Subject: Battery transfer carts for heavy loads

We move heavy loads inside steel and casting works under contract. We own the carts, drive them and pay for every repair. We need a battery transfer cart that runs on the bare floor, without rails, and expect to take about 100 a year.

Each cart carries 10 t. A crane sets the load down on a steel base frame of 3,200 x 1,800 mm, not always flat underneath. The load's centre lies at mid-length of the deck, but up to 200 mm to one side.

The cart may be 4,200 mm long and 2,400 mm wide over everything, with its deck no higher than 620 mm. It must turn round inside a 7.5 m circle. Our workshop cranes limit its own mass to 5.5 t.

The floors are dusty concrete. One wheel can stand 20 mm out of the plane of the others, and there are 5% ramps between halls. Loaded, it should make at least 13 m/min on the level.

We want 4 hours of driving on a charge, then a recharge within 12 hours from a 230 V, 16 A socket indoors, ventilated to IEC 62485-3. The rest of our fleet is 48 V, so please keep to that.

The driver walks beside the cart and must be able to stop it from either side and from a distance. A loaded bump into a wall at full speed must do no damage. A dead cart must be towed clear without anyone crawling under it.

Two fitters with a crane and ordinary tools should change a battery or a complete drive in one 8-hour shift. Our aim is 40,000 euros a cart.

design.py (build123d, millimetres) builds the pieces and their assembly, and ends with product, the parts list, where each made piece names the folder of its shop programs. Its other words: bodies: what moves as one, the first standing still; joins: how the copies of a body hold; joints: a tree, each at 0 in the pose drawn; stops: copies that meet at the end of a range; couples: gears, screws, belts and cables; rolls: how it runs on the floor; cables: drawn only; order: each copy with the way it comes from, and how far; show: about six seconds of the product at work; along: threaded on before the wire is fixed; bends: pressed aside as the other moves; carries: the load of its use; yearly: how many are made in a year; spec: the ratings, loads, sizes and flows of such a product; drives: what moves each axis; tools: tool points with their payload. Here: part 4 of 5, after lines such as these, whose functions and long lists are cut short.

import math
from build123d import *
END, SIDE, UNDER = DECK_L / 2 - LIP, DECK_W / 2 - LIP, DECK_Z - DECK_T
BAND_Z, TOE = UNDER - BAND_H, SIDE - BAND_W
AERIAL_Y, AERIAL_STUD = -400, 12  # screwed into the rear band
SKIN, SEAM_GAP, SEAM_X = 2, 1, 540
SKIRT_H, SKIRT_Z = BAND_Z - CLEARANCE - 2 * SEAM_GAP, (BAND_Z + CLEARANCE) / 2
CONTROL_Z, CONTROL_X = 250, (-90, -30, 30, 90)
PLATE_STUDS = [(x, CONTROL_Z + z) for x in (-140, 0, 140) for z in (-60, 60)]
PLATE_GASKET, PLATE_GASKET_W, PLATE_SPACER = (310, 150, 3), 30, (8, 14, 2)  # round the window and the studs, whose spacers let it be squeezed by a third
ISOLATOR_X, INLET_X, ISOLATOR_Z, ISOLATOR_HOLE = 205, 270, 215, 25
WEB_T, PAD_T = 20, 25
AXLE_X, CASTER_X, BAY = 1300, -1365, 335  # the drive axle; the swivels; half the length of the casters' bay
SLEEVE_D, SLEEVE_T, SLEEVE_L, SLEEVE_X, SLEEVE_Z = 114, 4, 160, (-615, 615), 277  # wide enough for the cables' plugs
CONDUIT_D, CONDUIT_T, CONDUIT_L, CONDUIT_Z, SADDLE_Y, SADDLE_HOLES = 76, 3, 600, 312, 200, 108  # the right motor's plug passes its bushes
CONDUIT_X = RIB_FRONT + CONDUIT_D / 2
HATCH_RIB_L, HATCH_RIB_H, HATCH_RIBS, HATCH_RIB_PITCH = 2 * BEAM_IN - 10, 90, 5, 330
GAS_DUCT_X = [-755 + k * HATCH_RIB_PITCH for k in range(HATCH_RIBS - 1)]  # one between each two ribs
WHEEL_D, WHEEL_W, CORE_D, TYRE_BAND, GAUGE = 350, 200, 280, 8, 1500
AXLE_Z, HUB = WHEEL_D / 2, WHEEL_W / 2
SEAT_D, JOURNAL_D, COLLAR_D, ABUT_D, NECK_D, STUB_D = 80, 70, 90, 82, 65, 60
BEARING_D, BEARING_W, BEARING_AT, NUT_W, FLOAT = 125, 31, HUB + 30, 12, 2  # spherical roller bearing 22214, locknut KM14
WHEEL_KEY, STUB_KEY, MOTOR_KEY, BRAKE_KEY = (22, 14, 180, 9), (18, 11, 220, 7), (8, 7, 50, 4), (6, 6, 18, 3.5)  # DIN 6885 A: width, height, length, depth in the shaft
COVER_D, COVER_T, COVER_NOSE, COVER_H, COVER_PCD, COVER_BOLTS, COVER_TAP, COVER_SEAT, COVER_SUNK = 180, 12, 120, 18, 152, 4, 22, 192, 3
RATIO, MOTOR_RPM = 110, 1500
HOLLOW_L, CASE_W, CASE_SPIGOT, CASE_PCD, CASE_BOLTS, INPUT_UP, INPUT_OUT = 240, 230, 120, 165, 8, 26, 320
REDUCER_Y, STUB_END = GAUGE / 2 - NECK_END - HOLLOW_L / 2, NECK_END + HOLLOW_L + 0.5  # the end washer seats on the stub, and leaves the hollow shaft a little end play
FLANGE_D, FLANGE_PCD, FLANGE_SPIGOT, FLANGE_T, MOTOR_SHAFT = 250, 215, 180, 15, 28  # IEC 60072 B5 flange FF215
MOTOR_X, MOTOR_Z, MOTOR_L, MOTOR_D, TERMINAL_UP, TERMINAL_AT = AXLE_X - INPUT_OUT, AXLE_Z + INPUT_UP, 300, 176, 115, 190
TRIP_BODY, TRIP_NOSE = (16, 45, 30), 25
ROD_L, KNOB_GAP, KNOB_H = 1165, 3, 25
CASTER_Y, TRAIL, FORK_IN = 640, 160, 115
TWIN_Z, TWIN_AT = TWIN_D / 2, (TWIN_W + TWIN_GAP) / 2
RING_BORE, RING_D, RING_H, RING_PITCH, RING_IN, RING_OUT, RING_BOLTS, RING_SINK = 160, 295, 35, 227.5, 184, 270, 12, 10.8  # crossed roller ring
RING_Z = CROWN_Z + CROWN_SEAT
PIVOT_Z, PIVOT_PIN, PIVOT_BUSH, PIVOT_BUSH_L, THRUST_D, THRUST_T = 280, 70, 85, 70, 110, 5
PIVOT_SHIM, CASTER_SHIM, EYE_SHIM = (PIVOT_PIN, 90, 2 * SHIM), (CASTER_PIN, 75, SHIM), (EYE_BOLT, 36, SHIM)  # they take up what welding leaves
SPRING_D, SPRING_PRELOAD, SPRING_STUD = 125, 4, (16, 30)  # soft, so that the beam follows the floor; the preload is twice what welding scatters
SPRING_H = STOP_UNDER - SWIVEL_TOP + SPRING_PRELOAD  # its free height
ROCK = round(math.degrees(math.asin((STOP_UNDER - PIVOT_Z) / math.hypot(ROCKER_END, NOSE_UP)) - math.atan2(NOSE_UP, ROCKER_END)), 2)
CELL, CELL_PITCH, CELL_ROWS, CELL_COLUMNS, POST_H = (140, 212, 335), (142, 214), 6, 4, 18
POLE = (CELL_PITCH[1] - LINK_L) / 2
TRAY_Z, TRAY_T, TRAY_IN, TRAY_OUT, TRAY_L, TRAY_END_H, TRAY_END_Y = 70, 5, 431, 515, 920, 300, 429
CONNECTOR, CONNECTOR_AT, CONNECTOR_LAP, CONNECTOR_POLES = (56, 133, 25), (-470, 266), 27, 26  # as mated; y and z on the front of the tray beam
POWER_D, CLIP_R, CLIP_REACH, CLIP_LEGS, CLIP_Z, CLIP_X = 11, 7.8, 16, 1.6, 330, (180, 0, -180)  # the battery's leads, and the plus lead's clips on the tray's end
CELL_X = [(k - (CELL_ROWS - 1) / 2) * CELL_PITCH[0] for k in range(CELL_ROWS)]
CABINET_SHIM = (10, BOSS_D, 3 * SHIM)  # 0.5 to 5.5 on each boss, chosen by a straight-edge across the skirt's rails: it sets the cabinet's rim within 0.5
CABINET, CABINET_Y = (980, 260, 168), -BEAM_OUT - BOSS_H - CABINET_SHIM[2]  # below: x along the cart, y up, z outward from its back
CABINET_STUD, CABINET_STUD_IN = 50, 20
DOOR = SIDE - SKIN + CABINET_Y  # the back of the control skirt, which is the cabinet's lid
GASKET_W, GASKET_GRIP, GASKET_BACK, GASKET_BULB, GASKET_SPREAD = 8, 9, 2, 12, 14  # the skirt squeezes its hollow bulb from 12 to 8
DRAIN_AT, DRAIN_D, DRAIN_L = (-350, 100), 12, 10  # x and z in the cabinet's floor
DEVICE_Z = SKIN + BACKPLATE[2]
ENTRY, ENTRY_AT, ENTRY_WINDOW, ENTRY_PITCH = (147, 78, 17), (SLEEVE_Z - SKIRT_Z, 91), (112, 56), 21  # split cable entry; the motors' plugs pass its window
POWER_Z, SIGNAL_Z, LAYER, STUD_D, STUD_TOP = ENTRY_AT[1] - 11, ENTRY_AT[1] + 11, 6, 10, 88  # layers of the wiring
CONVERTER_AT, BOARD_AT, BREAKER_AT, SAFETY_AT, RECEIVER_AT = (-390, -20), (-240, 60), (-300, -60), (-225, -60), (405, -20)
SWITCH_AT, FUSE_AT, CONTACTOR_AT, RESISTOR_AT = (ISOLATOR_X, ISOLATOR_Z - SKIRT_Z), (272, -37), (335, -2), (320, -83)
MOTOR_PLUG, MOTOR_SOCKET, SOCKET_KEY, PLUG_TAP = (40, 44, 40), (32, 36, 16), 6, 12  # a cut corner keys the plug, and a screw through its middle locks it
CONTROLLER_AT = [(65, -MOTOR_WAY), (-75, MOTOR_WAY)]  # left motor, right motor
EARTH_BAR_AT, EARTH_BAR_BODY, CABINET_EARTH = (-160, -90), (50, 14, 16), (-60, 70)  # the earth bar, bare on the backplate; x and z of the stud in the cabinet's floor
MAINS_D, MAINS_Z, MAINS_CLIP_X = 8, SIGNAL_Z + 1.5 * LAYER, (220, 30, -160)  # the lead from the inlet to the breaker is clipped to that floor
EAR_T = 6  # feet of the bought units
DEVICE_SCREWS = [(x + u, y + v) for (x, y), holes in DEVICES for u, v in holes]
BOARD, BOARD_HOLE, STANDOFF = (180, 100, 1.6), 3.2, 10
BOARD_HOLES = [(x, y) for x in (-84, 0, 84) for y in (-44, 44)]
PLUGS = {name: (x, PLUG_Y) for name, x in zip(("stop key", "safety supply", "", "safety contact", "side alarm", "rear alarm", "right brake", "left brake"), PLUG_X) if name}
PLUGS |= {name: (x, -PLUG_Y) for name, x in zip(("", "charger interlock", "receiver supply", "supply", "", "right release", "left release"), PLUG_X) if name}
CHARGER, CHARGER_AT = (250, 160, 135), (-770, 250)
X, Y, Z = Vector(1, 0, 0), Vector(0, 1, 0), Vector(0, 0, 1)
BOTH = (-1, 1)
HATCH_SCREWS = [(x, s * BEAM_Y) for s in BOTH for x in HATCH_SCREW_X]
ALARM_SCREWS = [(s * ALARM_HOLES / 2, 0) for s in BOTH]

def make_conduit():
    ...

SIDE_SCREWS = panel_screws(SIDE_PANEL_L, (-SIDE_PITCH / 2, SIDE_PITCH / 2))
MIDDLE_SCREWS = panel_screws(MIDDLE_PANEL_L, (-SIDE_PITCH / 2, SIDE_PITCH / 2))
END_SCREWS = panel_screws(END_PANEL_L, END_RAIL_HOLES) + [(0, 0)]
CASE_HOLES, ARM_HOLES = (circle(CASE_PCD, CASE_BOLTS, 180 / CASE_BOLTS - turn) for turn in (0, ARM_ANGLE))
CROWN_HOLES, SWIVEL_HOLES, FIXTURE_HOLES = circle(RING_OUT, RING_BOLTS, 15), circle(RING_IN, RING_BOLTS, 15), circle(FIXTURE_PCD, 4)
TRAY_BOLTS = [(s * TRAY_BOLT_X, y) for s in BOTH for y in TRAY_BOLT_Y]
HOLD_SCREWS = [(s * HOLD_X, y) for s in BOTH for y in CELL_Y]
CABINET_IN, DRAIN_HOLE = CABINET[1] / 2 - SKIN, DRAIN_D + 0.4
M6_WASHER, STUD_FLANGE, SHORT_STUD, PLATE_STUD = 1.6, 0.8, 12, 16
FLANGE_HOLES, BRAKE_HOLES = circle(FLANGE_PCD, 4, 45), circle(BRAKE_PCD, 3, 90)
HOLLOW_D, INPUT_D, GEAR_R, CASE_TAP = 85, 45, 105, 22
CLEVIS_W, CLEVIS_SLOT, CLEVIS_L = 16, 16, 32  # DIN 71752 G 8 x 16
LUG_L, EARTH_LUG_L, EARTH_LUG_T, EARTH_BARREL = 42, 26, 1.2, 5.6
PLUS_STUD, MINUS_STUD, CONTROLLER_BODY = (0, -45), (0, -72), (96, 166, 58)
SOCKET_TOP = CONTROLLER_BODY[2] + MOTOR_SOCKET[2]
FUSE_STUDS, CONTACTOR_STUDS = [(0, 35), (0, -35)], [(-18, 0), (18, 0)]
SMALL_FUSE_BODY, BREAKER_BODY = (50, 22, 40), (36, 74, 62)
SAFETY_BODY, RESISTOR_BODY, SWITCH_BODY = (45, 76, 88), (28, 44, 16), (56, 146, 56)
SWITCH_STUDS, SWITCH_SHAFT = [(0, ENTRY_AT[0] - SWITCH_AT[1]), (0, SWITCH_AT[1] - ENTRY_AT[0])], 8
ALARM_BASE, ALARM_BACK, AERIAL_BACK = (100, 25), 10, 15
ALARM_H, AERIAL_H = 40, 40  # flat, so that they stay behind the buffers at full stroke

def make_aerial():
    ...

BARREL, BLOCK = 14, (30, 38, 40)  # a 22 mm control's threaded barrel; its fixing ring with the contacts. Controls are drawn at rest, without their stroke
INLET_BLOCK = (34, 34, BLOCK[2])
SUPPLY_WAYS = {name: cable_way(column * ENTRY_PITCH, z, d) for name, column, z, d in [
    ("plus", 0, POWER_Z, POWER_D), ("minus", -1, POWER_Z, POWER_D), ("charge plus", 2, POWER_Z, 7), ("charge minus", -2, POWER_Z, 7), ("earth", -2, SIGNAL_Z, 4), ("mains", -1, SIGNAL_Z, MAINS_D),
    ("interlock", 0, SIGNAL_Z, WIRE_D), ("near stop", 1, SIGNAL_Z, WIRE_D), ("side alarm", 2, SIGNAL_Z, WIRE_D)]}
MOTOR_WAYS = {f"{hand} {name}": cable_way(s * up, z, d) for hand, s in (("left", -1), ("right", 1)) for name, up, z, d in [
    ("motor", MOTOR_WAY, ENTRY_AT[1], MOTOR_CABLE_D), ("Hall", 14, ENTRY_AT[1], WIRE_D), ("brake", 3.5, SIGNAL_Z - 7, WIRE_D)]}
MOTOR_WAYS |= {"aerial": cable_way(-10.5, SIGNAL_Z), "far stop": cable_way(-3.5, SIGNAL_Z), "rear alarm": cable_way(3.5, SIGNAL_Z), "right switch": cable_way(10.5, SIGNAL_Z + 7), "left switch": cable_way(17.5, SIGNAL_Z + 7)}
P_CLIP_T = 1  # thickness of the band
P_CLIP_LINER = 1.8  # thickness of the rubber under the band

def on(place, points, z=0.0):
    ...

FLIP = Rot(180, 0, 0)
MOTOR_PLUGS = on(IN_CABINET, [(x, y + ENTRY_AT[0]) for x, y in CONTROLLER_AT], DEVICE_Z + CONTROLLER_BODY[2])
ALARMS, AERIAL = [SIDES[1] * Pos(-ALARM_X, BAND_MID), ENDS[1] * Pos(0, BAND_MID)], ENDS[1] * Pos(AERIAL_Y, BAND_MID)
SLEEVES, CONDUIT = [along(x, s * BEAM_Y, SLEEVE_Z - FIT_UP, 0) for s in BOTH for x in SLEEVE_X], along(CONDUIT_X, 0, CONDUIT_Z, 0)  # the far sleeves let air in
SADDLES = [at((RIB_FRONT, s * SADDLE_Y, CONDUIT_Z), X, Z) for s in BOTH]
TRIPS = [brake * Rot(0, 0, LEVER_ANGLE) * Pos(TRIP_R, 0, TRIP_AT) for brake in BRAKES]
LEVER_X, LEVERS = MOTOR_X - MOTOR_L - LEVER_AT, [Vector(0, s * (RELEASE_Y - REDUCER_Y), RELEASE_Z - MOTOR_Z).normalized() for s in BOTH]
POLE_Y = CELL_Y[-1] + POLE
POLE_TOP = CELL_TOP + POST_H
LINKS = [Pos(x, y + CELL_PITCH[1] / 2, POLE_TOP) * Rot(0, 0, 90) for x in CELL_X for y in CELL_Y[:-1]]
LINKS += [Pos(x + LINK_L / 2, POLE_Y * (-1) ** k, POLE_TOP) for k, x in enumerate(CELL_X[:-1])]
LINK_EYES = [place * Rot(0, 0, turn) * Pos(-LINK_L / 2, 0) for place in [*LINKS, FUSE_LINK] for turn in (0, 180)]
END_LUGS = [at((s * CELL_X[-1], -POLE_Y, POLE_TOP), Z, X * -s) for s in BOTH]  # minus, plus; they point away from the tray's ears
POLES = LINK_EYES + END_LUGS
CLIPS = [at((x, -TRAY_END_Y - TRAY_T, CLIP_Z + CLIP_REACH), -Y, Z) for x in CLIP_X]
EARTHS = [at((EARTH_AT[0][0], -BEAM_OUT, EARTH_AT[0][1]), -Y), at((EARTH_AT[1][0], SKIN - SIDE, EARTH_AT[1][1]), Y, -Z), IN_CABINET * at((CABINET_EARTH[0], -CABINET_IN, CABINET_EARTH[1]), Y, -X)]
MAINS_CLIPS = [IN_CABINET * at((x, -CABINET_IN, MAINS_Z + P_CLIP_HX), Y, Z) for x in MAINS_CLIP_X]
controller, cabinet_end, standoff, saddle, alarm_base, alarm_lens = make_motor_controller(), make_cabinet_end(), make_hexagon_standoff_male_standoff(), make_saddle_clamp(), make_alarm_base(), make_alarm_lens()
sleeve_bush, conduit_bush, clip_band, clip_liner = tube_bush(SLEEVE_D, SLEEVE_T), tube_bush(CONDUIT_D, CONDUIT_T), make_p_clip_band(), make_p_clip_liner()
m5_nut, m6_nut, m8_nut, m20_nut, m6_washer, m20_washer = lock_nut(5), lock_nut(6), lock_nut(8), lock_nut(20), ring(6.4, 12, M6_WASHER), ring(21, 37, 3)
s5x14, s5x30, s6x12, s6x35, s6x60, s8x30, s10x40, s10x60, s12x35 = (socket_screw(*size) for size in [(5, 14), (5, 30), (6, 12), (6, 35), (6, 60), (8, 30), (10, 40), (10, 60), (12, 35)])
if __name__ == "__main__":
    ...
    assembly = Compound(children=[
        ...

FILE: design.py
        *[place * Pos(0, 0, STUD_FLANGE + EARTH_LUG_T) * m6_nut for place in EARTHS],  # Earth nut
        *[place * alarm_base for place in ALARMS],  # Alarm base
        *[place * alarm_lens for place in ALARMS],  # Alarm lens
        *[spot * s6x12 for place in ALARMS for spot in on(place, ALARM_SCREWS, EAR_T)],  # Alarm screw
        AERIAL * make_aerial(),  # Aerial-1
        CONDUIT * make_conduit(),  # Conduit-1
        *[CONDUIT * way * Pos(0, 0, CONDUIT_L / 2) * conduit_bush for way in (Location(), FLIP)],  # Conduit bush
        *[place * saddle for place in SADDLES],  # Saddle clamp
        *[place * Pos(s * SADDLE_HOLES / 2, 0, 2) * s6x12 for place in SADDLES for s in BOTH],  # Saddle screw
    ])


# ================================================================ product
YELLOW, BLACK, GREY, IRON = "#e8a70c paint", "#1b212b paint", "#b4bcc0 paint", "#30343a paint"
S235, DC01 = "mild steel S235", "steel DC01"


def made(material, finish, *names):
    return {name: {"folder": name.lower().replace(" ", "_").replace("-", "_"), "material": material, "finish": finish} for name in names}


def unit(bought, material, finish, grams, threads=(), **more):
    return {"bought": bought, "material": material, "finish": finish, "grams": grams, **({"threads": list(threads)} if threads else {}), **more}


def thread(d, pitch, points, z0, z1, male=False):
    return [{"male": male, "d": d, "pitch": pitch, "from": [x, y, z0], "to": [x, y, z1]} for x, y in points]


def n(name, *numbers):
    return [f"{name}-{k}" for k in numbers]


def nth(name, k, each=1):
    """The copies of a piece that belong to unit k (1, 2, ...)."""
    return n(name, *range((k - 1) * each + 1, k * each + 1))


def every(name, count):
    return nth(name, 1, count)


def pairs(kind, first, second):
    return [[a, b, kind] for a in first for b in second]


def put(copies, way, travel):
    return {"put": copies, "from": list(way), "travel": travel}


def led(copies, *moves):
    return {"put": copies, "path": [list(move) for move in moves]}


def group(name, *steps):
    return {"group": name, "steps": list(steps)}


MIDDLE = [(0, 0)]
CONTROL_THREAD, BLOCK_THREAD = thread(22, 1.5, MIDDLE, -1, -BARREL, True), thread(22, 1.5, MIDDLE, 0, BARREL)
KNOB_THREAD, KNOB_NUT = thread(ISOLATOR_HOLE, 1.5, MIDDLE, -1, -BARREL, True), thread(ISOLATOR_HOLE, 1.5, MIDDLE, 0, BARREL)
REDUCER = "helical-bevel gearbox, size 87, hollow shaft 60, ratio 110:1, 2700 N m, B5 250 input"
MOTOR = "brushless DC traction motor 48 V 2.2 kW 1500 rpm, 14 N m, IP44, B5 250 flange, with Hall encoder"
BRAKE = "spring-applied brake 16 N m, 24 V 30 W, bore 20, 128 x 48.4, with hand release and its monitoring switch, two positive-opening NC contacts"  # 1760 N m at the wheel
SPHERICAL, BALL = "spherical roller bearing 22214, 70 x 125 x 31, static 228 kN", "sealed ball bearing 6212-2RS, 60 x 110 x 22, static 36 kN"
SLEWING = "bolted crossed roller bearing 160 x 295 x 35, static 173 kN"
TYRE, TWIN_TYRE = (f"polyurethane press-on tyre {size}, crowned, 93 Shore A, {kg} kg" for size, kg in [("350 x 200 x 280", 5750), ("300 x 100 x 240", 2450)])
BUFFER, STOP, ALARM = "polyurethane crane buffer 86 x 92 on its plate", "emergency stop button 22 mm, 40 mm mushroom, two NC contacts", "flat sound-and-light alarm 24 V 5 W"
KEY_SWITCH, STOP_KEY, START_KEY, SELECTOR = (f"{kind} 22 mm, 60 V 6 A, with its {contact} contact block" for kind, contact in
                                             [("key switch", "NO"), ("momentary push button", "NC"), ("momentary push button", "NO"), ("two-position selector switch", "NO")])
MAIN_SWITCH, SOCKET = "battery isolator switch 48 V 250 A, shrouded, with red door-coupling handle and its panel seal", "capped panel inlet 230 V 16 A, 2P + E, with panel seal and shrouded terminals"
BATTERY_CONNECTOR, BEARING_STEEL = "two-pole battery connector 175 A, keyed for 48 V, both halves", "bearing steel 100Cr6"
BREATHER, P_CLIP = "breather drain M12 x 1.5, IP66, with its seal and slotted nut", "P-clip 8 mm, band 15 wide, rubber-lined steel, M6"

pieces = {
    **made(S235, YELLOW, "Front deck plate", "Middle deck plate", "Hatch rib", "Rear deck plate", "Side band", "Far band", "End band", "Rear band", "Corner post", "Lifting lug", "Lug stiffener", "Main web", "Far web", "Vent duct", "Main flange",
           "Main diaphragm", "Beam lid", "Hatch ledge", "Cable sleeve", "Cross plate", "Box diaphragm", "Box flange", "End flange", "Tray beam", "Cross beam", "Cross flange", "Drive cross beam", "Deck rib", "Spine",
           "Bay girder", "Band bracket", "Drive pad", "Torque lug", "Rock stop", "Release guide", "Tray ledge", "Mounting boss", "Pivot boss", "Side rail", "End rail", "Upright", "Seam upright", "Skirt tab", "Buffer pad",
           "Buffer packer", "Towing eye"),
    **made(S235, IRON, "Balance plate", "Balance diaphragm", "Balance floor", "Balance lid", "Swivel pad", "Pivot tube", "Fork crown", "Fork cheek", "Torque arm", "Seal cover", "Blind cover", "Battery tray", "Tray end", "Tray ear", "Tray skid"),
    **made(S235, "zinc steel", "Keeper plate", "End washer", "Conduit"),
    **made(DC01, BLACK, "Side skirt", "End skirt", "Rear skirt", "Control skirt", "Middle skirt"),
    **made(S235, BLACK, "Door rib"),
    **made("foam", "black rubber", "Plate gasket"),
    **made(DC01, GREY, "Control plate", "Cabinet", "Cabinet end"),
    **made("steel C45", "bright steel", "Drive shaft", "Wheel spacer", "Caster spacer", "Hub spacer", "Caster pin", "Pivot pin"),  # the bar is bought quenched and tempered
    **made("cast steel", IRON, "Drive wheel core", "Caster wheel core"),
    **made("ductile iron", IRON, "Bearing housing"),
    **made("phosphor bronze", "bronze", "Pivot bush"),
    **made("aluminium 6061-T6", "aluminium", "Backplate"),
    **made("phenolic laminate", "brown plastic", "Hold-down bar"),
    **made("FR4", "green plastic", "Relay board"),
    # Bolts are of grade 8.8, and 10.9 in the running gear; in tapped holes they are set with thread locker, and on the cells with spring washers
    **{name: {"bought": size} for name, size in {
        "Skirt screw": "ISO7380 M6x8", "Buffer bolt": "ISO4017 M8x25", "Rear buffer bolt": "ISO4017 M8x35", "Terminal bolt": "ISO4017 M8x16", "Hold-down bolt": "ISO4017 M8x35", "Hold-down nut": "ISO7040 M8", "Cover bolt": "ISO4017 M10x25", "Keeper bolt": "ISO4017 M10x25",
        "Mounting bolt": "ISO4017 M10x25", "Tray bolt": "ISO4017 M12x25", "Arm bolt": "ISO4017 M12x40", "End bolt": "ISO4017 M20x55", "Eye bolt": "ISO4017 M20x130", "Eye nut": "ISO7040 M20",
        "Housing bolt": "ISO4017 M20x55", "Housing washer": "ISO7089 M20", "Dowel": "ISO2338 12x40", "Motor screw": "ISO4762 M12x35", "Brake screw": "ISO4762 M6x60", "Crown screw": "ISO4762 M10x40",
        "Swivel screw": "ISO4762 M10x60", "Device screw": "ISO4762 M5x14", "Alarm screw": "ISO4762 M6x12", "Saddle screw": "ISO4762 M6x12", "Board screw": "ISO7380 M3x6",
        "Socket screw": "ISO4762 M6x35", "Plate washer": "ISO7089 M6", "Plate nut": "ISO7040 M6", "Earth nut": "ISO7040 M6", "Clip nut": "ISO7040 M6", "Hatch screw": "ISO10642 M10x25",
        "Clevis screw": "ISO4762 M8x30", "Clevis nut": "ISO7040 M8", "Release rod": f"ROD M8x{ROD_L}", "Jam nut": "ISO4035 M8", "Rod nut": "ISO7040 M8", "Entry screw": "ISO4762 M5x30", "Entry nut": "ISO7040 M5",
        "Plug screw": "ISO4762 M5x30", "Cabinet stud": f"ISO4026 M10x{CABINET_STUD}", "Cabinet nut": "ISO7040 M10"}.items()},
    **{name: unit("parallel key DIN6885 A {} x {} x {}, steel C45".format(*key), "steel C45", "bright steel", grams) for name, key, grams in
       [("Wheel key", WHEEL_KEY, 424), ("Reducer key", STUB_KEY, 336), ("Motor key", MOTOR_KEY, 21), ("Brake key", BRAKE_KEY, 5)]},
    **{name: unit("shim ring {} x {} x {}, steel".format(*size), "steel strip, cold rolled", "bright steel", grams) for name, size, grams in
       [("Eye shim", EYE_SHIM, 5), ("Caster shim", CASTER_SHIM, 12), ("Pivot shim", PIVOT_SHIM, 39), ("Cabinet shim", CABINET_SHIM, 15), ("Plate spacer", PLATE_SPACER, 1.6)]},
    **{name: unit(f"weld stud M6 x {length}, ISO 13918 PT, steel 4.8, copper plated", S235, "copper", length / 4, thread(6, 1, MIDDLE, 1.5, length, True)) for name, length in
       [("Weld stud", PLATE_STUD), ("Earth stud", SHORT_STUD), ("Clip stud", SHORT_STUD)]},
    "Standoff": unit("male-female hexagon standoff M3 x 10 + 6, 5.5 across flats, brass", "brass", "brass", 2.2, thread(3, 0.5, MIDDLE, -0.75, -6, True) + thread(3, 0.5, MIDDLE, STANDOFF, STANDOFF - 6)),
    "Grease nipple": unit("grease nipple M10x1, DIN 71412 C, 90 degrees", "zinc steel", "zinc steel", 14, thread(10, 1, MIDDLE, -5.5, 0, True)),
    "Locknut": unit("self-locking bearing nut KM14, M70 x 2", "steel C45", "blackened steel", 240, thread(JOURNAL_D, 2, MIDDLE, 0, NUT_W)),
    "Housing seal": unit("rotary shaft seal 90 x 110 x 12, type A, nbr", "rubber NBR", "black rubber", 83),
    "Cover seal": unit("rotary shaft seal 65 x 80 x 8, type A, nbr", "rubber NBR", "black rubber", 30),
    "Drive bearing outer ring": unit(SPHERICAL, BEARING_STEEL, "ground steel", 580),
    "Drive bearing inner ring": unit(SPHERICAL, BEARING_STEEL, "ground steel", 970),
    "Caster bearing outer ring": unit(BALL, BEARING_STEEL, "ground steel", 370),
    "Caster bearing inner ring": unit(BALL, BEARING_STEEL, "ground steel", 420),
    "Slewing bearing outer ring": unit(SLEWING, BEARING_STEEL, "ground steel", 6546),
    "Slewing bearing inner ring": unit(SLEWING, BEARING_STEEL, "ground steel", 4854, thread(10, 1.5, SWIVEL_HOLES, RING_H, 0)),
    "Tyre band": unit(TYRE, "structural steel S355", "blackened steel", 11300),
    "Tyre": unit(TYRE, "polyurethane", "#b5651d plastic", 6200),
    "Caster tyre band": unit(TWIN_TYRE, "structural steel S355", "blackened steel", 4850),
    "Caster tyre": unit(TWIN_TYRE, "polyurethane", "#b5651d plastic", 2100),
    "Rock spring": unit(f"cellular polyurethane spring {SPRING_D} x {SPRING_H}, 450 kg/m3, 0.4 kN/mm, with M16 stud", "polyurethane foam", "#d9c27a plastic", 650, thread(SPRING_STUD[0], 2, MIDDLE, 0, -SPRING_STUD[1], True)),
    "Reducer case": unit(REDUCER, "cast iron", "#47709a paint", 72000, [t for s in BOTH for t in thread(12, 1.75, CASE_HOLES, s * CASE_W / 2, s * (CASE_W / 2 - CASE_TAP))]
                         + [{"male": False, "d": 12, "pitch": 1.75, "from": [-INPUT_OUT, INPUT_UP + u, v], "to": [FLANGE_T + 5 - INPUT_OUT, INPUT_UP + u, v]} for u, v in FLANGE_HOLES]),
    "Reducer output": unit(REDUCER, "case-hardening steel 16MnCr5", "bright steel", 19500),
    "Reducer input": unit(REDUCER, "case-hardening steel 16MnCr5", "bright steel", 1500),
    "Motor stator": unit(MOTOR, "cast iron", "black paint", 27000, thread(6, 1, BRAKE_HOLES, MOTOR_L, MOTOR_L - 20)),
    "Motor rotor": unit(MOTOR, "steel C45", "bright steel", 8500),
    "Brake body": unit(BRAKE, S235, "zinc steel", 2600),
    "Release switch": unit(BRAKE, "zinc", "yellow paint", 90),
    "Brake rotor": unit(BRAKE, "steel hub, aluminium disc with linings", "black linings", 255),
    "Release clevis": unit("clevis DIN 71752 G 8 x 16, M8", "free-cutting steel 11SMnPb30", "zinc steel", 37, thread(8, 1.25, MIDDLE, CLEVIS_L, CLEVIS_SLOT)),
    "Release knob": unit("star knob 50, with M8 bush tapped through", "PA6-GF30", "red plastic", 35, thread(8, 1.25, MIDDLE, 0, KNOB_H)),
    "Torque bush": unit("rubber-metal bush 20 x 60 x 60", "steel sleeves, bonded rubber core", "blackened steel", 450),
    "Buffer plate": unit(BUFFER, S235, "#3a3440 paint", 600),
    "Buffer": unit(BUFFER, "polyurethane", "#c8101a plastic", 300),
    "Lifting warning": unit("self-adhesive aluminium warning plate 140 x 90 x 1, printed: lift only with a spreader", "aluminium 5052-H32", "yellow paint", 34),
    "Release warning": unit("self-adhesive aluminium warning plate 140 x 90 x 1, printed: cart can run away; before turning a knob, and until the brakes hold again, chock it or couple it by a rigid bar to a tug that holds it",
                            "aluminium 5052-H32", "yellow paint", 34),
    "Emergency stop button body": unit(STOP, "pa6", "black plastic", 14, CONTROL_THREAD),
    "Emergency stop button head": unit(STOP, "pa6", "red plastic", 14),
    "Emergency stop contacts": unit(STOP, "pa6", "grey plastic", 32, BLOCK_THREAD),
    "Key switch": unit(KEY_SWITCH, "pa6", "black plastic", 45, CONTROL_THREAD),
    "Stop key": unit(STOP_KEY, "pa6", "red plastic", 18, CONTROL_THREAD),
    "Start key": unit(START_KEY, "pa6", "#174a2c plastic", 18, CONTROL_THREAD),
    "Speed selector": unit(SELECTOR, "pa6", "black plastic", 20, CONTROL_THREAD),
    **{name: unit(bought, "pa6", "grey plastic", 32, BLOCK_THREAD) for name, bought in [("Key switch contacts", KEY_SWITCH), ("Stop key contacts", STOP_KEY), ("Start key contacts", START_KEY), ("Selector contacts", SELECTOR)]},
    "Isolator knob": unit(MAIN_SWITCH, "pa6", "red plastic", 40, KNOB_THREAD),
    "Isolator nut": unit(MAIN_SWITCH, "pa6", "black plastic", 5, thread(ISOLATOR_HOLE, 1.5, MIDDLE, 0, 8)),
    "Isolator switch": unit(MAIN_SWITCH, "pa6", "black plastic", 700),
    "Charging inlet": unit(SOCKET, "pa6", "black plastic", 50, KNOB_THREAD),
    "Inlet terminals": unit(SOCKET, "pa6", "black plastic", 35, KNOB_NUT),
    "Battery cell": unit("sealed lead-acid battery cell 2 V 330 Ah, 212 x 140 x 335", "ABS", "#2f8f46 plastic", 23000, thread(8, 1.25, [(0, s * POLE) for s in BOTH], CELL[2] + POST_H, CELL[2])),
    "Cell link": unit("flexible insulated cell link 35 mm2, 142 between eyes", "copper", "black plastic", 75),
    "Fuse link": unit("insulated cell link with fuse 250 A 80 V, 142 between eyes", "copper", "black plastic", 140),
    "Terminal cap": unit("push-on insulating cap for an M8 cell pole and its link", "TPE", "black rubber", 11),
    "Lug boot": unit("push-on insulating boot for an M8 cell pole and a 35 mm2 lug", "TPE", "red rubber", 16),
    "Foam strip": unit("self-adhesive EPDM foam strip 20 x 6, 850 long", "foam", "black rubber", 14),
    "Battery socket": unit(BATTERY_CONNECTOR, "PC", "blue plastic", 150),
    "Battery plug": unit(BATTERY_CONNECTOR, "PC", "blue plastic", 150),
    "Earth lug": unit("tube cable lug 4 mm2, M6", "copper", "tin", 3),
    "Earth bar": unit("brass earth terminal bar, three ways of 6 mm2", "brass", "brass", 110),
    "Battery terminal lug": unit("tube cable lug 35 mm2, M8", "copper", "tin", 16),
    "Motor controller": unit("brushless motor controller 48 V 150 A, with key and enable inputs and brake output", "aluminium A380", "black plastic", 1700, thread(5, 0.8, [(0, ENTRY_AT[0])], SOCKET_TOP, SOCKET_TOP - PLUG_TAP)),
    "Motor plug": unit("keyed cable plug 40 x 44 x 40, three poles of 120 A and five signal pins, screw-locked", "PA6-GF30", "black plastic", 110),
    "Main fuse": unit("traction fuse 160 A 80 V in its holder", "bakelite", "black plastic", 260),
    "Charger fuse": unit("fuse 63 A 80 V in its covered holder", "bakelite", "black plastic", 70),
    "Control fuse": unit("fuse 10 A 80 V in its covered holder", "bakelite", "black plastic", 60),
    "Mains breaker": unit("residual-current circuit breaker 230 V 16 A 30 mA, two poles, in its shroud", "PC", "white plastic", 240),
    "Main contactor": unit("DC contactor 48 V 200 A, suppressed coil 24 V 12 W, with NC mirror contact", "bakelite", "#d8d4c8 plastic", 650),
    "Precharge resistor": unit("wire-wound resistor 100 ohm 50 W, aluminium housed", "aluminium 6063-T6", "aluminium", 35),
    "Safety relay": unit("two-channel safety relay 24 V, PL e, monitored start, three force-guided NO outputs 6 A", "PC", "yellow plastic", 250),
    "Converter": unit("DC-DC converter 48 V to 24 V 150 W, fused input", "aluminium 5052-H32", "aluminium", 600),
    "Radio receiver": unit("radio remote receiver 24 V, 6 channels, two stop contacts, 100 m with an outside aerial", "PA6-GF30", "orange plastic", 550),  # its handset stays with the driver
    "Aerial": unit(f"stub aerial 433 MHz, 50 x {AERIAL_H}, M12 stud, with 4 m of coaxial lead", "ASA", "black plastic", 90, thread(AERIAL_STUD, 1.75, MIDDLE, 0, -AERIAL_BACK, True)),
    "Charger": unit("three-stage charger 230 V to 48 V 40 A, with drive interlock", "aluminium A380", "aluminium", 7500),
    "Alarm base": unit(ALARM, "ABS", "grey plastic", 220),
    "Alarm lens": unit(ALARM, "PC", "red plastic", 70),
    "Gasket": unit(f"push-on edge seal for 2 mm sheet with a hollow EPDM sponge bulb of {GASKET_BULB}, vulcanised to a frame 2470 round", "foam", "black rubber", 320),
    "Drain plug": unit(BREATHER, "pa6", "black plastic", 4, thread(DRAIN_D, 1.5, MIDDLE, 0, -DRAIN_L, True)),
    "Drain nut": unit(BREATHER, "pa6", "black plastic", 1, thread(DRAIN_D, 1.5, MIDDLE, 0, DRAIN_D / 2)),
    "Supply cable entry": unit("split cable entry frame for a 112 x 56 cut-out, IP54, with inserts for nine cables of 4 to 11 mm", "PA6-GF30", "black plastic", 230),
    "Motor cable entry": unit("split cable entry frame for a 112 x 56 cut-out, IP54, with inserts for two cables of 20 mm and nine of 5 mm", "PA6-GF30", "black plastic", 220),
    "Sleeve bush": unit("push-in cable bush for 114 x 4 tube", "pa6", "black plastic", 17),
    "Conduit bush": unit("push-in cable bush for 76 x 3 tube", "pa6", "black plastic", 10),
    "Lead clip": unit("P-clip 11 mm, band 15 wide, rubber-lined steel, M6", "zinc steel", "zinc steel", 9),
    "Mains clip band": unit(P_CLIP, "zinc steel", "zinc steel", 8.6),
    "Mains clip liner": unit(P_CLIP, "rubber", "black rubber", 1.3, flexible=True),
    "Saddle clamp": unit("pipe saddle clamp 76 mm, two holes", "galvanised steel DX51D", "zinc steel", 80),
}

FRONT, CENTRE, REAR = "Front deck plate-1", "Middle deck plate-1", "Rear deck plate-1"
SIDE_BANDS, END_BANDS, BAY_BEAMS = ["Side band-1", "Far band-1"], ["End band-1", "Rear band-1"], ["Tray beam-1", "Cross beam-1"]
INNER_WEBS, OUTER_WEBS, VENT_DUCTS = ["Main web-1", "Far web-1"], ["Main web-2", "Far web-2"], every("Vent duct", len(GAS_DUCT_X))
bodies, joints, couples, drives, built = {"frame": [REAR]}, [], [], [], []

# MAG fillet and butt welds; inside the closed boxes a diaphragm is welded to the lid and the first wall only,
# but the two behind the bay girders are also welded to the second wall and the deck, through the cross box's open ends
joins = pairs("weld", [CENTRE], every("Hatch rib", HATCH_RIBS))
joins += pairs("weld", [FRONT], [*n("Cross plate", 1, 2, 3), "Spine-1", "End band-1", *SIDE_BANDS, *every("Rock stop", 2)])
joins += pairs("weld", [REAR], ["Cross plate-4", "Cross beam-1", "Drive cross beam-1", "Rear band-1", *every("Deck rib", 3), *INNER_WEBS, *OUTER_WEBS, *every("Beam lid", 2), *SIDE_BANDS, *n("Band bracket", 3, 4, 5, 8, 9, 10)])
joins += pairs("weld", n("Cross plate", 3, 4), INNER_WEBS + OUTER_WEBS) + pairs("weld", ["Cross plate-3"], every("Box diaphragm", 4) + every("Beam lid", 2))
joins += pairs("weld", n("Cross plate", 1, 2), ["Spine-1", *every("Rock stop", 2)]) + pairs("weld", n("Cross plate", 2, 3), ["Box flange-1"]) + pairs("weld", every("Cross plate", 4), SIDE_BANDS)
joins += pairs("weld", [FRONT, *n("Cross plate", 1, 2)], every("Bay girder", 2)) + pairs("weld", [FRONT, "Cross plate-2"], n("Box diaphragm", 1, 4))
joins += pairs("weld", ["Box flange-1"], every("Main flange", 2))  # butt welds right through; the flanges' ends are ground to a vee first, and drawn square
joins += pairs("weld", [*BAY_BEAMS, "Drive cross beam-1"], INNER_WEBS) + pairs("weld", ["Cross beam-1", "Drive cross beam-1", "Cross plate-4"], every("Deck rib", 3)) + pairs("weld", SIDE_BANDS, END_BANDS)
joins += pairs("weld", ["Cross plate-4"], every("Torque lug", 4) + every("Release guide", 2) + ["Towing eye-1"]) + pairs("weld", ["Cabinet-1"], every("Cabinet end", 2)) + pairs("weld", [*every("Far web", 2), "Far band-1"], VENT_DUCTS)
joins += pairs("weld", OUTER_WEBS[:1], [*every("Mounting boss", 8), "Earth stud-1"]) + pairs("weld", ["Control plate-1"], every("Weld stud", len(PLATE_STUDS)))  # the studs by capacitor discharge
joins += pairs("weld", ["Earth stud-2", *every("Door rib", 2)], ["Control skirt-1"]) + pairs("weld", ["Earth stud-3", *nth("Clip stud", 2, len(MAINS_CLIPS))], ["Cabinet-1"])
# The swivel pads' upper fillets have a leg of 7, clear of the screw heads
joins += pairs("weld", every("Balance plate", 2), ["Pivot tube-1", "Balance floor-1", "Balance lid-1", *every("Swivel pad", 2), *every("Balance diaphragm", 2)]) + pairs("weld", every("Balance diaphragm", 2), ["Balance floor-1", "Balance lid-1"])
joins += pairs("press", ["Conduit-1"], every("Conduit bush", 2)) + [[f"Cable sleeve-{k}", bush, "press"] for k in (1, 2) for bush in n("Sleeve bush", k, k + 2)]  # the bushes grip by fins
joins += pairs("clamp", ["Conduit-1"], every("Saddle clamp", 2)) + [[f"Buffer-{k}", f"Buffer plate-{k}", "glue"] for k in (1, 2, 3, 4)]  # the buffers come foamed onto their plates
joins += [[f"Foam strip-{k}", f"Hold-down bar-{k}", "glue"] for k in range(1, CELL_COLUMNS + 1)] + [["Gasket-1", "Cabinet-1", "press"], ["Plate gasket-1", "Control plate-1", "glue"]]
joins += pairs("glue", SIDE_BANDS[:1], nth("Lifting warning", 1, 2)) + pairs("glue", SIDE_BANDS[1:], nth("Lifting warning", 2, 2)) + pairs("glue", ["Rear band-1"], every("Release warning", 2))
POLE_COVERS = every("Terminal cap", len(LINK_EYES)) + every("Lug boot", len(END_LUGS))
joins += [[cap, bolt, "press"] for cap, bolt in zip(POLE_COVERS, every("Terminal bolt", len(POLES)))]
joins += pairs("weld", ["Battery tray-1"], every("Tray end", 2) + every("Tray skid", 2)) + pairs("weld", ["Tray end-1"], every("Clip stud", len(CLIPS))) + pairs("press", ["Pivot tube-1"], every("Pivot bush", 2))
joins += [[f"Corner post-{k}", piece, "weld"] for k, side, end in [(1, 1, 1), (2, 1, 2), (3, 2, 2), (4, 2, 1)] for piece in (SIDE_BANDS[side - 1], END_BANDS[end - 1], f"Side rail-{side}", f"End rail-{end}")]

for k, (hand, s) in enumerate([("left", -1), ("right", 1)], 1):
    out, side_band, end_band = Y * s, [SIDE_BANDS[k - 1]], [END_BANDS[k - 1]]
    webs, housings, one = [INNER_WEBS[k - 1], OUTER_WEBS[k - 1]], (2 * k - 1, 2 * k), lambda *names: [f"{name}-{k}" for name in names]
    joins += pairs("weld", webs, one("Main flange", "Beam lid", "Drive pad") + nth("Cable sleeve", k, 2)) + pairs("weld", webs[:1] + one("Beam lid"), nth("Main diaphragm", k, 3)) + pairs("weld", webs[:1], one("Hatch ledge"))
    joins += pairs("weld", [webs[1], *side_band], nth("Band bracket", k, 5)) + pairs("weld", side_band, nth("Lifting lug", k, 2) + one("Lug stiffener") + n("Side rail", k + 2))
    joins += pairs("weld", end_band, n("End rail", k + 2) + nth("Buffer pad", k, 2)) + pairs("weld", one("Drive pad"), ["Cross plate-4", "Drive cross beam-1", *n("Band bracket", 5 * k - 1, 5 * k)])
    joins += pairs("weld", [BAY_BEAMS[k - 1]], one("Cross flange", "Tray ledge")) + [[f"Cross plate-{k * k}", f"End flange-{k}", "weld"], [f"Cross plate-{k}", f"Pivot boss-{k}", "weld"]]
    joins += pairs("weld", n("Side rail", k, k + 2), nth("Upright", k, 2) + nth("Seam upright", k, 2)) + pairs("weld", n("End rail", k, k + 2), nth("Upright", k + 2, 2))
    joins += pairs("weld", one("Fork crown"), nth("Fork cheek", k, 2)) + pairs("weld", one("End rail"), one("Skirt tab")) + pairs("weld", one("Swivel pad"), one("Balance diaphragm"))
    joins += pairs("weld", ["Battery tray-1", *one("Tray end")], nth("Tray ear", k, 2))
    joins += pairs("press", one("Drive shaft"), one("Drive wheel core") + nth("Drive bearing inner ring", k, 2)) + [one("Seal cover", "Cover seal") + ["press"], one("Torque arm", "Torque bush") + ["press"]]
    joins += [[f"Bearing housing-{j}", copy, "press"] for j in housings for copy in nth("Dowel", j) + nth("Housing seal", j)] + [one("Tyre band", "Drive wheel core") + ["press"]]

    bodies[f"{hand} wheel"] = one("Drive shaft", "Drive wheel core", "Tyre band", "Tyre", "Wheel key", "Reducer key", "Wheel spacer", "Reducer output", "End washer", "End bolt") + nth("Drive bearing inner ring", k, 2) + nth("Locknut", k, 2)
    bodies[f"{hand} rotor"] = one("Motor rotor", "Motor key", "Brake key", "Brake rotor", "Reducer input")
    bodies[f"{hand} fork"] = (one("Fork crown", "Slewing bearing outer ring", "Caster pin") + nth("End washer", k + 1, 2) + nth("End bolt", k + 1, 2)
                              + [copy for name, each in [("Crown screw", RING_BOLTS), ("Fork cheek", 2), ("Caster spacer", 3), ("Hub spacer", 2), ("Caster shim", 2), ("Caster bearing inner ring", 4)] for copy in nth(name, k, each)])
    joints += [{"name": f"{hand} wheel", "type": "hinge", "on": "frame", "moves": f"{hand} wheel", "at": [AXLE_X, s * GAUGE / 2, AXLE_Z], "axis": [0, -1, 0]},
               {"name": f"{hand} rotor", "type": "hinge", "on": "frame", "moves": f"{hand} rotor", "at": [MOTOR_X, s * REDUCER_Y, MOTOR_Z], "axis": [1, 0, 0]},
               {"name": f"{hand} swivel", "type": "hinge", "on": "balance beam", "moves": f"{hand} fork", "at": [CASTER_X, s * CASTER_Y, RING_Z + RING_H / 2], "axis": [0, 0, 1]}]
    for j, u in zip((2 * k - 1, 2 * k), BOTH):
        twin = f"caster wheel {j}"
        bodies[twin] = [f"{name}-{j}" for name in ("Caster wheel core", "Caster tyre band", "Caster tyre")] + nth("Caster bearing outer ring", j, 2)
        joins += pairs("press", nth("Caster wheel core", j), nth("Caster tyre band", j) + nth("Caster bearing outer ring", j, 2))
        joints += [{"name": twin, "type": "hinge", "on": f"{hand} fork", "moves": twin, "at": [CASTER_X + TRAIL, s * CASTER_Y + u * TWIN_AT, TWIN_Z], "axis": [0, -1, 0]}]
    couples += [{"follows": f"{hand} rotor", "drive": f"{hand} wheel", "ratio": RATIO, "between": one("Reducer input", "Reducer output"), "unit": True}]
    # The controller limits the peak to the reducer's rating, at twice the motor's rated torque.
    drives += [{"joint": f"{hand} wheel", "by": one("Motor stator", "Motor rotor"), "rated": 1380, "peak": 2700, "speed": round(6 * MOTOR_RPM / RATIO), "brake": True}]

    bearing, down = lambda name, j: [f"{name} bearing outer ring-{j}", f"{name} bearing inner ring-{j}"], X.cross(LEVERS[k - 1]) * s
    built += [
        *[group(f"{hand} housing {j}", {"put": nth("Bearing housing", j)}, put(nth("Dowel", j), Z, 30), put(nth("Housing seal", j), out * -way, 20), put(nth("Grease nipple", j), -Z, 20)) for j, way in zip(housings, BOTH)],
        group(f"{hand} seal cover", {"put": one("Seal cover")}, put(one("Cover seal"), -out, 20)),
        group(f"{hand} drive wheel", {"put": one("Drive wheel core")}, put(one("Tyre band", "Tyre"), out, 210)),
        group(f"{hand} motor", {"put": one("Motor stator", "Motor rotor")}, put(one("Motor key", "Brake key"), -Y, 140), put(one("Brake body", "Brake rotor", "Release switch"), -X, 40), put(nth("Brake screw", k, 3), -X, 80)),
        group(f"{hand} gear motor", {"put": one("Reducer case", "Reducer output", "Reducer input")}, put(one("Torque arm"), out, 30), put(nth("Arm bolt", k, CASE_BOLTS), out, 50), put(one("Torque bush"), out, 60),
              put([f"@{hand} motor"], -X, 70), led(nth("Motor screw", k, 4), -X * 300)),
        group(f"{hand} drive", {"put": one("Drive shaft")}, put(one("Wheel key"), X * -s, 30), put([f"@{hand} drive wheel"], out, 290), put(one("Wheel spacer"), out, 90),
              put([f"@{hand} housing {2 * k}"], out, 90), put(bearing("Drive", 2 * k), out, 60), put(n("Locknut", 2 * k), out, 30), put(one("Blind cover"), out, 30), put(nth("Cover bolt", 2 * k, COVER_BOLTS), out, 40),
              put([f"@{hand} housing {2 * k - 1}"], -out, 360), put(bearing("Drive", 2 * k - 1), -out, 340), put(n("Locknut", 2 * k - 1), -out, 310), put([f"@{hand} seal cover"], -out, 310), put(nth("Cover bolt", 2 * k - 1, COVER_BOLTS), -out, 310),
              put(one("Reducer key"), X * -s, 120), put([f"@{hand} gear motor"], -out, 280), put(one("End washer"), -out, 40), put(one("End bolt"), -out, 60)),
        put([f"@{hand} drive"], -Z, 350), put(nth("Housing washer", k, 4), -Z, 300), put(nth("Housing bolt", k, 4), -Z, 350),
        put(nth("Eye shim", k, 2), -Z, 280), led(one("Eye bolt"), -out * 150, -Z * 280), led(one("Eye nut"), out * 45, -Z * 280),
        led(one("Release clevis"), X * 30, -Z * 280), put(one("Clevis screw"), down, 300), led(one("Clevis nut"), -down * 25, -out * 70, -Z * 300),
        led(one("Jam nut"), X * 20, -Z * 280), put(one("Release rod"), X, ROD_L)]

bodies["balance beam"] = ["Pivot tube-1", "Balance floor-1", "Balance lid-1", "Grease nipple-5", *every("Swivel screw", 2 * RING_BOLTS),
                          *[copy for name in ("Balance plate", "Balance diaphragm", "Swivel pad", "Rock spring", "Pivot bush", "Slewing bearing inner ring") for copy in every(name, 2)]]
# The cart stands on three points: the beam follows 23 of warp in the floor, and its springs, 6.2 kN at the most, only centre it and cushion its stops.
joints.insert(0, {"name": "balance", "type": "hinge", "on": "frame", "moves": "balance beam", "at": [CASTER_X, 0, PIVOT_Z], "axis": [1, 0, 0], "range": [-ROCK, ROCK], "holds_by": "load"})


def threaded(k, *corners):
    """A motor's plug comes with its lead from under the cart: by these corners, through the sleeve and the window in the cabinet's end, and over the units to its socket."""
    seat = (MOTOR_PLUGS[k - 1] * Pos(0, 0, MOTOR_PLUG[2] / 2)).position
    over, window, inside = seat.Y - 2 * MOTOR_SOCKET[2], CABINET_Y - ENTRY_AT[1], CABINET[0] / 2 - MOTOR_PLUG[0]
    way = [seat, *[Vector(x, y, seat.Z) for x, y in ((seat.X, over), (inside, over), (inside, window), (SLEEVE_X[1], window))],
           *[Vector(SLEEVE_X[1], y, SLEEVE_Z) for y in (window, -PLUG_DROP[1])], *map(Vector, corners)]
    way += [Vector(PLUG_DROP[0], way[-1].Y, z) for z in (way[-1].Z, 0)]
    return led(nth("Motor plug", k), *[b - a for a, b in zip(way, way[1:])])


PLUG_DROP = (655, 560)  # between a brake and its main beam

# The frame is welded upside down on a flat bed, so that most of it comes from below.
order = [
    {"put": [REAR]}, put(every("Beam lid", 2), -Z, 40), put(INNER_WEBS, -Z, 420), put(every("Main diaphragm", 6), -Z, 420), put(OUTER_WEBS, -Z, 420),
    put(every("Hatch ledge", 2), -Z, 320), put(every("Deck rib", 3), -Z, 420), put([*BAY_BEAMS, "Drive cross beam-1", *n("Cross plate", 3, 4)], -Z, 420),
    put([FRONT], Z, 20), put(every("Box diaphragm", 4), -Z, 420), put(["Cross plate-2"], -Z, 420), put(["Pivot boss-2"], -X, 60), put(["Spine-1", *every("Rock stop", 2)], -X, 800),
    put(every("Bay girder", 2), -Z, 420), put(["Cross plate-1"], -X, 160), led(["Pivot boss-1"], X * 60, -Z * 260),
    put(every("Band bracket", 10), -Z, 420), put(nth("Cable sleeve", 1, 2), -Y, 400), put(nth("Cable sleeve", 2, 2) + VENT_DUCTS, Y, 400),
    put(every("Drive pad", 2), -Z, 260), put(every("Torque lug", 4), -Z, 260), put([*every("Release guide", 2), "Towing eye-1"], X, 120), put(every("Tray ledge", 2), -Z, 300),
    put(["Box flange-1", *every("End flange", 2), *every("Cross flange", 2)], -Z, 30), put(every("Main flange", 2), -Z, 280), put([*every("Mounting boss", 8), "Earth stud-1"], -Y, 250),
    *[step for k, s in enumerate(BOTH, 1) for step in (group(f"side band {k}", {"put": [SIDE_BANDS[k - 1]]}, put(nth("Lug stiffener", k), Y * -s, 70), put(nth("Lifting lug", k, 2), Y * s, 20)), put([f"@side band {k}"], Y * s, 90))],
    *[step for k, s in enumerate(BOTH, 1) for step in (group(f"end band {k}", {"put": [END_BANDS[k - 1]]}, put(nth("Buffer pad", k, 2), X * -s, 70)), put([f"@end band {k}"], X * s, 90))],
    put(every("Corner post", 4), -Z, 300), put(n("Side rail", 3, 4), -Z, 360), put(["End rail-3"], -X, 60), put(["End rail-4"], X, 60), put(every("Upright", 8) + every("Seam upright", 4), -Z, 320),
    put(n("Side rail", 1, 2) + n("End rail", 1, 2), -Z, 50), put(["Skirt tab-1"], -X, 30), put(["Skirt tab-2"], X, 30),
    led(["Sleeve bush-1"], -Y * 50, -X * 40, -Y * 200), led(["Sleeve bush-2"], -Y * 50, X * 40, -Y * 200), led(["Sleeve bush-3"], Y * 40, -X * 80, -Z * 300), led(["Sleeve bush-4"], Y * 40, X * 80, -Z * 300),
    group("conduit", {"put": ["Conduit-1"]}, put(["Conduit bush-1"], -Y, 20), put(["Conduit bush-2"], Y, 20)),
    led(["@conduit"], X * 110, -Z * 340), led(every("Saddle clamp", 2), X * 110, -Z * 360), led(every("Saddle screw", 4), X * 110, -Z * 360),
    *built,
    *[group(f"caster wheel {j}", {"put": nth("Caster wheel core", j)}, put(nth("Caster tyre band", j) + nth("Caster tyre", j), Y, 110), put(bearing("Caster", 2 * j - 1), -Y, 40), put(nth("Hub spacer", j), Y, 90),
            put(bearing("Caster", 2 * j), Y, 40)) for j in (1, 2, 3, 4)],
    *[group(f"twin {k}", {"put": [f"@caster wheel {2 * k - 1}"]}, put(nth("Caster spacer", 3 * k - 2), -Y, 20), put(nth("Caster spacer", 3 * k - 1), Y, 20), put([f"@caster wheel {2 * k}"], Y, 20),
            put(nth("Caster spacer", 3 * k), Y, 20)) for k in (1, 2)],  # on a short dummy pin, which the caster pin pushes out
    *[group(f"caster {k}", {"put": nth("Fork crown", k)}, put(nth("Fork cheek", k, 2), -Z, 20), put(bearing("Slewing", k), Z, 20), put(nth("Crown screw", k, RING_BOLTS), Z, 60),
            put([f"@twin {k}"], -Z, 260), put(nth("Caster shim", k, 2), -Z, 220), put(nth("Caster pin", k), -Y, 300),
            *[step for j, way in ((2 * k + 1, -Y), (2 * k + 2, Y)) for step in (put(nth("End washer", j), way, 40), put(nth("End bolt", j), way, 70))]) for k in (1, 2)],
    group("balance beam", {"put": ["Balance plate-1"]}, put(["Pivot tube-1"], X, 230), put(every("Balance diaphragm", 2), X, 440), put(every("Swivel pad", 2), X, 440), put(["Balance plate-2"], X, 230),
          put(["Balance floor-1"], -Z, 30), put(["Balance lid-1"], Z, 160), put(["Pivot bush-1"], -X, 80), put(["Pivot bush-2"], X, 80), put(["Grease nipple-5"], -Z, 60),
          put(["@caster 1", "@caster 2"], -Z, 280), put(every("Swivel screw", 2 * RING_BOLTS), Z, 110), put(every("Rock spring", 2), Z, 120)),
    put(["@balance beam"], -Z, 500), put(every("Pivot shim", 2), -Z, 340), put(["Pivot pin-1"], -X, 820), put(["Keeper plate-1"], -X, 150), put(every("Keeper bolt", 4), -X, 150),
    *[group(f"hold-down {k}", {"put": nth("Hold-down bar", k)}, put(nth("Foam strip", k), -Z, 10)) for k in range(1, CELL_COLUMNS + 1)],
    group("battery", {"put": ["Battery tray-1"]}, put(every("Tray end", 2), Z, 350), put(every("Tray ear", 4), Z, 200), put(every("Tray skid", 2), -Z, 20), put(every("Clip stud", len(CLIPS)), -Y, 20),
          *[put(nth("Battery cell", row, CELL_COLUMNS), Z, 420) for row in range(1, CELL_ROWS + 1)],  # row by row, the valves to +y and to -y in turn
          put([f"@hold-down {k}" for k in range(1, CELL_COLUMNS + 1)], Z, 80), put(every("Hold-down bolt", len(HOLD_SCREWS)), Z, 50), put(every("Hold-down nut", len(HOLD_SCREWS)), -Z, 350),
          put([*every("Cell link", len(LINKS)), "Fuse link-1", *every("Battery terminal lug", 2)], Z, 60), put(every("Terminal bolt", len(POLES)), Z, 70), put(POLE_COVERS, Z, 70),
          put(every("Lead clip", len(CLIPS)), -Y, 20), put(every("Clip nut", len(CLIPS)), -Y, 20)),
    put(["Battery socket-1", "Battery plug-1"], Z, 330), led(every("Socket screw", 2), -X * 50, Z * 330),
    put(["@battery"], Z, 520), put(every("Tray bolt", len(TRAY_BOLTS)), Z, 180),
    *[step for k, s in enumerate(BOTH, 1) for step in (put(nth("Emergency stop button body", k) + nth("Emergency stop button head", k), Y * s, 40), led(nth("Emergency stop contacts", k), Y * -s * 60, Z * 100))],
    put(["Alarm base-1", "Alarm lens-1"], Y, 30), put(nth("Alarm screw", 1, 2), Y, 80), put(["Alarm base-2", "Alarm lens-2"], X, 30), put(nth("Alarm screw", 2, 2), X, 80), put(["Aerial-1"], X, 30),
    group("cabinet", {"put": ["Cabinet-1"]}, led(["Earth stud-3", *nth("Clip stud", 2, len(MAINS_CLIPS))], Z * 20, -Y * 130), put(["Cabinet end-1"], -X, 20), put(["Cabinet end-2"], X, 20),
          led(["Backplate-1"], -Y * 15, Z * 6, -Y * 175), led(["Earth lug-3"], Z * 20, -Y * 130), led(["Earth nut-3"], Z * 20, -Y * 130),
          put([*every("Motor controller", 2), "Isolator switch-1", "Main fuse-1", "Charger fuse-1", "Control fuse-1", "Mains breaker-1", "Main contactor-1", "Precharge resistor-1", "Safety relay-1", "Converter-1", "Radio receiver-1",
               "Earth bar-1", *every("Standoff", len(BOARD_HOLES))], -Y, 190),
          put(every("Device screw", len(DEVICE_SCREWS)), -Y, 190), put(["Relay board-1"], -Y, 190), put(every("Board screw", len(BOARD_HOLES)), -Y, 190),
          *[led(nth("Mains clip band", k) + nth("Mains clip liner", k), Z * 20, -Y * 90) for k in range(1, len(MAINS_CLIPS) + 1)], led(nth("Clip nut", 2, len(MAINS_CLIPS)), Z * 20, -Y * 90), put(["Gasket-1"], -Y, 30)),
    put(["Earth lug-1"], -Y, 240), put(["Earth nut-1"], -Y, 240), put(every("Cabinet stud", 4), -Y, 280), put(every("Cabinet shim", 4), -Y, 280),
    put(["@cabinet", "Charger-1"], -Y, 280), put(every("Cabinet nut", 4) + every("Mounting bolt", 4), -Y, 300), put(["Drain plug-1"], -Z, 110), led(["Drain nut-1"], Z * 20, -Y * 170),
    threaded(1), threaded(2, *[(CONDUIT_X, s * PLUG_DROP[1], CONDUIT_Z) for s in BOTH]), put(every("Plug screw", 2), -Y, 180),
    *[step for k, (s, entry) in enumerate(zip(BOTH, ("Supply cable entry-1", "Motor cable entry-1")), 1) for step in (
        led([entry], X * s * 110, -Y * 150), led(nth("Entry screw", k, 4), X * s * 115, -Y * 150), led(nth("Entry nut", k, 4), X * -s * 20, -Y * 150))],
    group("control plate", {"put": ["Control plate-1"]}, put(every("Weld stud", len(PLATE_STUDS)), Y, 20), put(["Plate gasket-1", *every("Plate spacer", len(PLATE_STUDS))], Y, 20)),
    group("control panel", {"put": ["Control skirt-1"]}, put([*every("Door rib", 2), "Earth stud-2"], Y, 20), put(["Earth lug-2"], Y, 20), put(["Earth nut-2"], Y, 20),
          put(["@control plate"], -Y, 20), put(every("Plate washer", len(PLATE_STUDS)), Y, 30), put(every("Plate nut", len(PLATE_STUDS)), Y, 30), put(["Key switch-1", "Stop key-1", "Start key-1", "Speed selector-1", "Isolator knob-1", "Charging inlet-1"], -Y, 30),
          put(["Key switch contacts-1", "Stop key contacts-1", "Start key contacts-1", "Selector contacts-1", "Isolator nut-1", "Inlet terminals-1"], Y, 30)),
    put(["@control panel", *nth("Side skirt", 1, 2)], -Y, 150), put(["Middle skirt-1", *nth("Side skirt", 2, 2)], Y, 90), put(["End skirt-1"], -X, 30), put(["Rear skirt-1"], X, 80),
    put(every("Release knob", 2), X, 60), put(every("Rod nut", 2), X, 30), put(every("Buffer packer", 2) + every("Release warning", 2), X, 30),
    *[step for k, s in enumerate(BOTH, 1) for step in (
        put(nth("Skirt screw", k, 2 * len(SIDE_SCREWS)) + nth("Skirt screw", k + 4, len(MIDDLE_SCREWS)), Y * s, 100), put(nth("Skirt screw", k + 4, len(END_SCREWS)), X * s, 40),
        *[put(nth("Buffer plate", j) + nth("Buffer", j), X * s, 30) for j in (2 * k - 1, 2 * k)], put(every(("Buffer bolt", "Rear buffer bolt")[k - 1], 8), X * s, 120),
        put(nth("Lifting warning", k, 2), Y * s, 30))],
    group("hatch", {"put": [CENTRE]}, put(every("Hatch rib", HATCH_RIBS), -Z, 20)), put(["@hatch"], Z, 120), put(every("Hatch screw", len(HATCH_SCREWS)), Z, 40),
]


def cable(d, corners, finish="black rubber"):
    """A cable on the frame, laid through its corners in bends of 3.3 diameters."""
    corners = [Vector(p) for p in corners]
    ways = [(b - a).normalized() for a, b in zip(corners, corners[1:])]
    through = [(corners[0], ways[0])]
    for corner, a, b in zip(corners[1:], ways, ways[1:]):
        back = 3.3 * d * math.tan(math.radians(a.get_angle(b)) / 2)
        through += [(corner - a * back, a), (corner + b * back, b)]
    through += [(corners[-1], ways[-1])]
    through = [b for a, b in zip([None, *through], through) if not a or (b[0] - a[0]).length > 1]
    return {"d": d, "finish": finish, "through": [["frame", [round(v, 1) for v in p], [round(v, 3) for v in way]] for p, way in through]}


def c(x, y, z):
    """A point in the cabinet."""
    return Vector(x, CABINET_Y - z, SKIRT_Z + y)


def top(centre, body, x=0, y=0):
    """A terminal on the face of a unit on the backplate."""
    return (centre[0] + x, centre[1] + y, DEVICE_Z + body[2])


def stud(centre, offset):
    return (centre[0] + offset[0], centre[1] + offset[1], STUD_TOP)


def plug(name):
    return (BOARD_AT[0] + PLUGS[name][0], BOARD_AT[1] + PLUGS[name][1], DEVICE_Z + STANDOFF + BOARD[2])


def control(k, x=0):
    """A terminal behind a control; its lead unplugs there."""
    return (CONTROL_X[k] + x, CONTROL_Z - SKIRT_Z, DOOR + SKIN - BLOCK[2])


def inlet(x):
    return (INLET_X + x, ISOLATOR_Z - SKIRT_Z, DOOR - BLOCK[2])


def off_inlet(up, reach, y, z):
    """From the side of the inlet's terminals, round a loop that lets the control skirt come 300 off, to a run along the cabinet's floor."""
    x0, y0, z0 = INLET_X + INLET_BLOCK[0] / 2, ISOLATOR_Z - SKIRT_Z + up, DOOR - INLET_BLOCK[2] + 10
    return [c(x0, y0, z0), c(x0 + reach, y0, z0), c(x0 + reach, LOOP_Y + 20 - up, z0), c(x0 + 40, y, z)]


def run(terminal, layer, *corners):
    """From a terminal into a layer of the wiring, and along it."""
    return [c(*terminal), *[c(x, y, SIGNAL_Z + layer * LAYER) for x, y in (terminal[:2], *corners)]]


def bridge(first, second, layer, *corners):
    return [*run(first, layer, *corners, second[:2]), c(*second)]


def slack(terminal, side):
    """The loop in which a lead hangs, so that the control skirt can be lifted off."""
    return [(terminal[0] + side * LOOP_W, LOOP_Y), (terminal[0], LOOP_Y)]


def onto(post, corner, z=POWER_Z):
    """From a corner to the side of a stud."""
    a, b = c(*corner[:2], z), c(*post[:2], z)
    return [a, b + (a - b).normalized() * STUD_D / 2]


def link(first, second):
    return [onto(first, second)[1], onto(second, first)[1]]


def lane(name, *xs):
    """Points in line with a cable's way through its entry."""
    y, z, _ = (SUPPLY_WAYS | MOTOR_WAYS)[name]
    return [c(x, y, z) for x in xs]


def leave(terminal, layer, name, start, end, *corners):
    """From a terminal, by a layer, down into its lane from x = start on, and along that to x = end."""
    return [*run(terminal, layer, *corners, (start, (SUPPLY_WAYS | MOTOR_WAYS)[name][0])), *lane(name, start + math.copysign(RAMP, end - start), end)]


def inward(points, y=-600):
    """Goes on from the end of a lane through the sleeve in the main beam."""
    return [*points, Vector(points[-1].X, y, points[-1].Z)]


def to_duct(points, z, y):
    """Goes on from the end of a lane up into the near band."""
    return [*points, Vector(points[-1].X, points[-1].Y, z), Vector(points[-1].X, -y, z)]


def pole(s, end, lead):
    """Into the plus (1) or minus (-1) pole of the battery's socket (-1) or plug (1), from a corner so far ahead of it."""
    return [(POLE_X, CONNECTOR_AT[0] + end * (CONNECTOR[1] / 2 + y), CONNECTOR_AT[1] + s * CONNECTOR_POLES / 2) for y in (lead, 0)]


def off_lug(s):
    """From the battery's plus (1) or minus (-1) lug to the corner at which its lead turns outward."""
    return [(s * x, -POLE_Y, LEAD_Z) for x in (CELL_X[-1] - LUG_L, LEAD_X)]


def to_trip(k, *corner):
    """From a corner into the end of a release switch."""
    return [corner, *[(TRIPS[k] * Pos(0, -TRIP_NOSE - TRIP_BODY[1] - lead)).position for lead in (25, 0)]]


def to_earth(k, lead):
    return [(EARTHS[k] * Pos(x, 0, STUD_FLANGE + EARTH_BARREL / 2)).position for x in (lead, EARTH_LUG_L)]


RED, BLUE, PALE, AMBER, GREEN, ORANGE = (f"{colour} rubber" for colour in ("red", "blue", "grey", "yellow", "green", "orange"))
LOOP_Y, LOOP_W, RAMP, LEAD_X = -100, 35, 50, 260
DUCT_Y, DUCT_X, LOW_RUN, HIGH_RUN, AERIAL_IN = SIDE - 30, END - 30, BAND_Z + 18, BAND_Z + 30, 8
GLAND_X, GLAND_Z, BRAKE_X = MOTOR_X - TERMINAL_AT - 20, MOTOR_Z + TERMINAL_UP, MOTOR_X - MOTOR_L - 35
POLE_X, LEAD_Z, LEAD_Y, CHARGER_X = -SEAM_X - (WEB_T + CONNECTOR[2]) / 2, POLE_TOP + 6, -TRAY_END_Y - TRAY_T - STUD_FLANGE - CLIP_R, CHARGER_AT[0] + CHARGER[0] / 2
SWITCH_IN, SWITCH_OUT, FUSE_OUT, FUSE_IN, CONTACTOR_IN, CONTACTOR_OUT = (stud(centre, offset) for centre, studs in ((SWITCH_AT, SWITCH_STUDS), (FUSE_AT, FUSE_STUDS), (CONTACTOR_AT, CONTACTOR_STUDS)) for offset in studs)
PLUS, MINUS = ([stud(centre, offset) for centre in CONTROLLER_AT] for offset in (PLUS_STUD, MINUS_STUD))
PLUG_FACES = [x + MOTOR_PLUG[0] / 2 for x, _ in CONTROLLER_AT]
BREAKER_IN, MAINS_Y = top(BREAKER_AT, BREAKER_BODY, 0, -25), STUD_FLANGE + P_CLIP_T + P_CLIP_LINER + MAINS_D / 2 - CABINET_IN
EARTH_BAR = {name: top(EARTH_BAR_AT, EARTH_BAR_BODY, x) for name, x in [("frame", -16), ("cabinet", 0), ("inlet", 16)]}
SAFETY = {name: top(SAFETY_AT, SAFETY_BODY, x, y) for name, x, y in [("near stop", -12, 30), ("supply", -12, 10), ("contact", 0, 30), ("far stop", 12, 30), ("enable", 12, 10), ("radio", 12, -5), ("contactor", 12, -20), ("start", 12, -32),
                                                                     ("left switch", -6, 20), ("right switch", 6, 20)]}
CONTROL_IN = [{name: top(centre, CONTROLLER_BODY, x, y) for name, x, y in [("release", -38, -15), ("enable", -38, -30), ("key", -38, -45), ("link", s * 38, 0), ("radio", 38, -15)]} for centre, s in zip(CONTROLLER_AT, BOTH)]
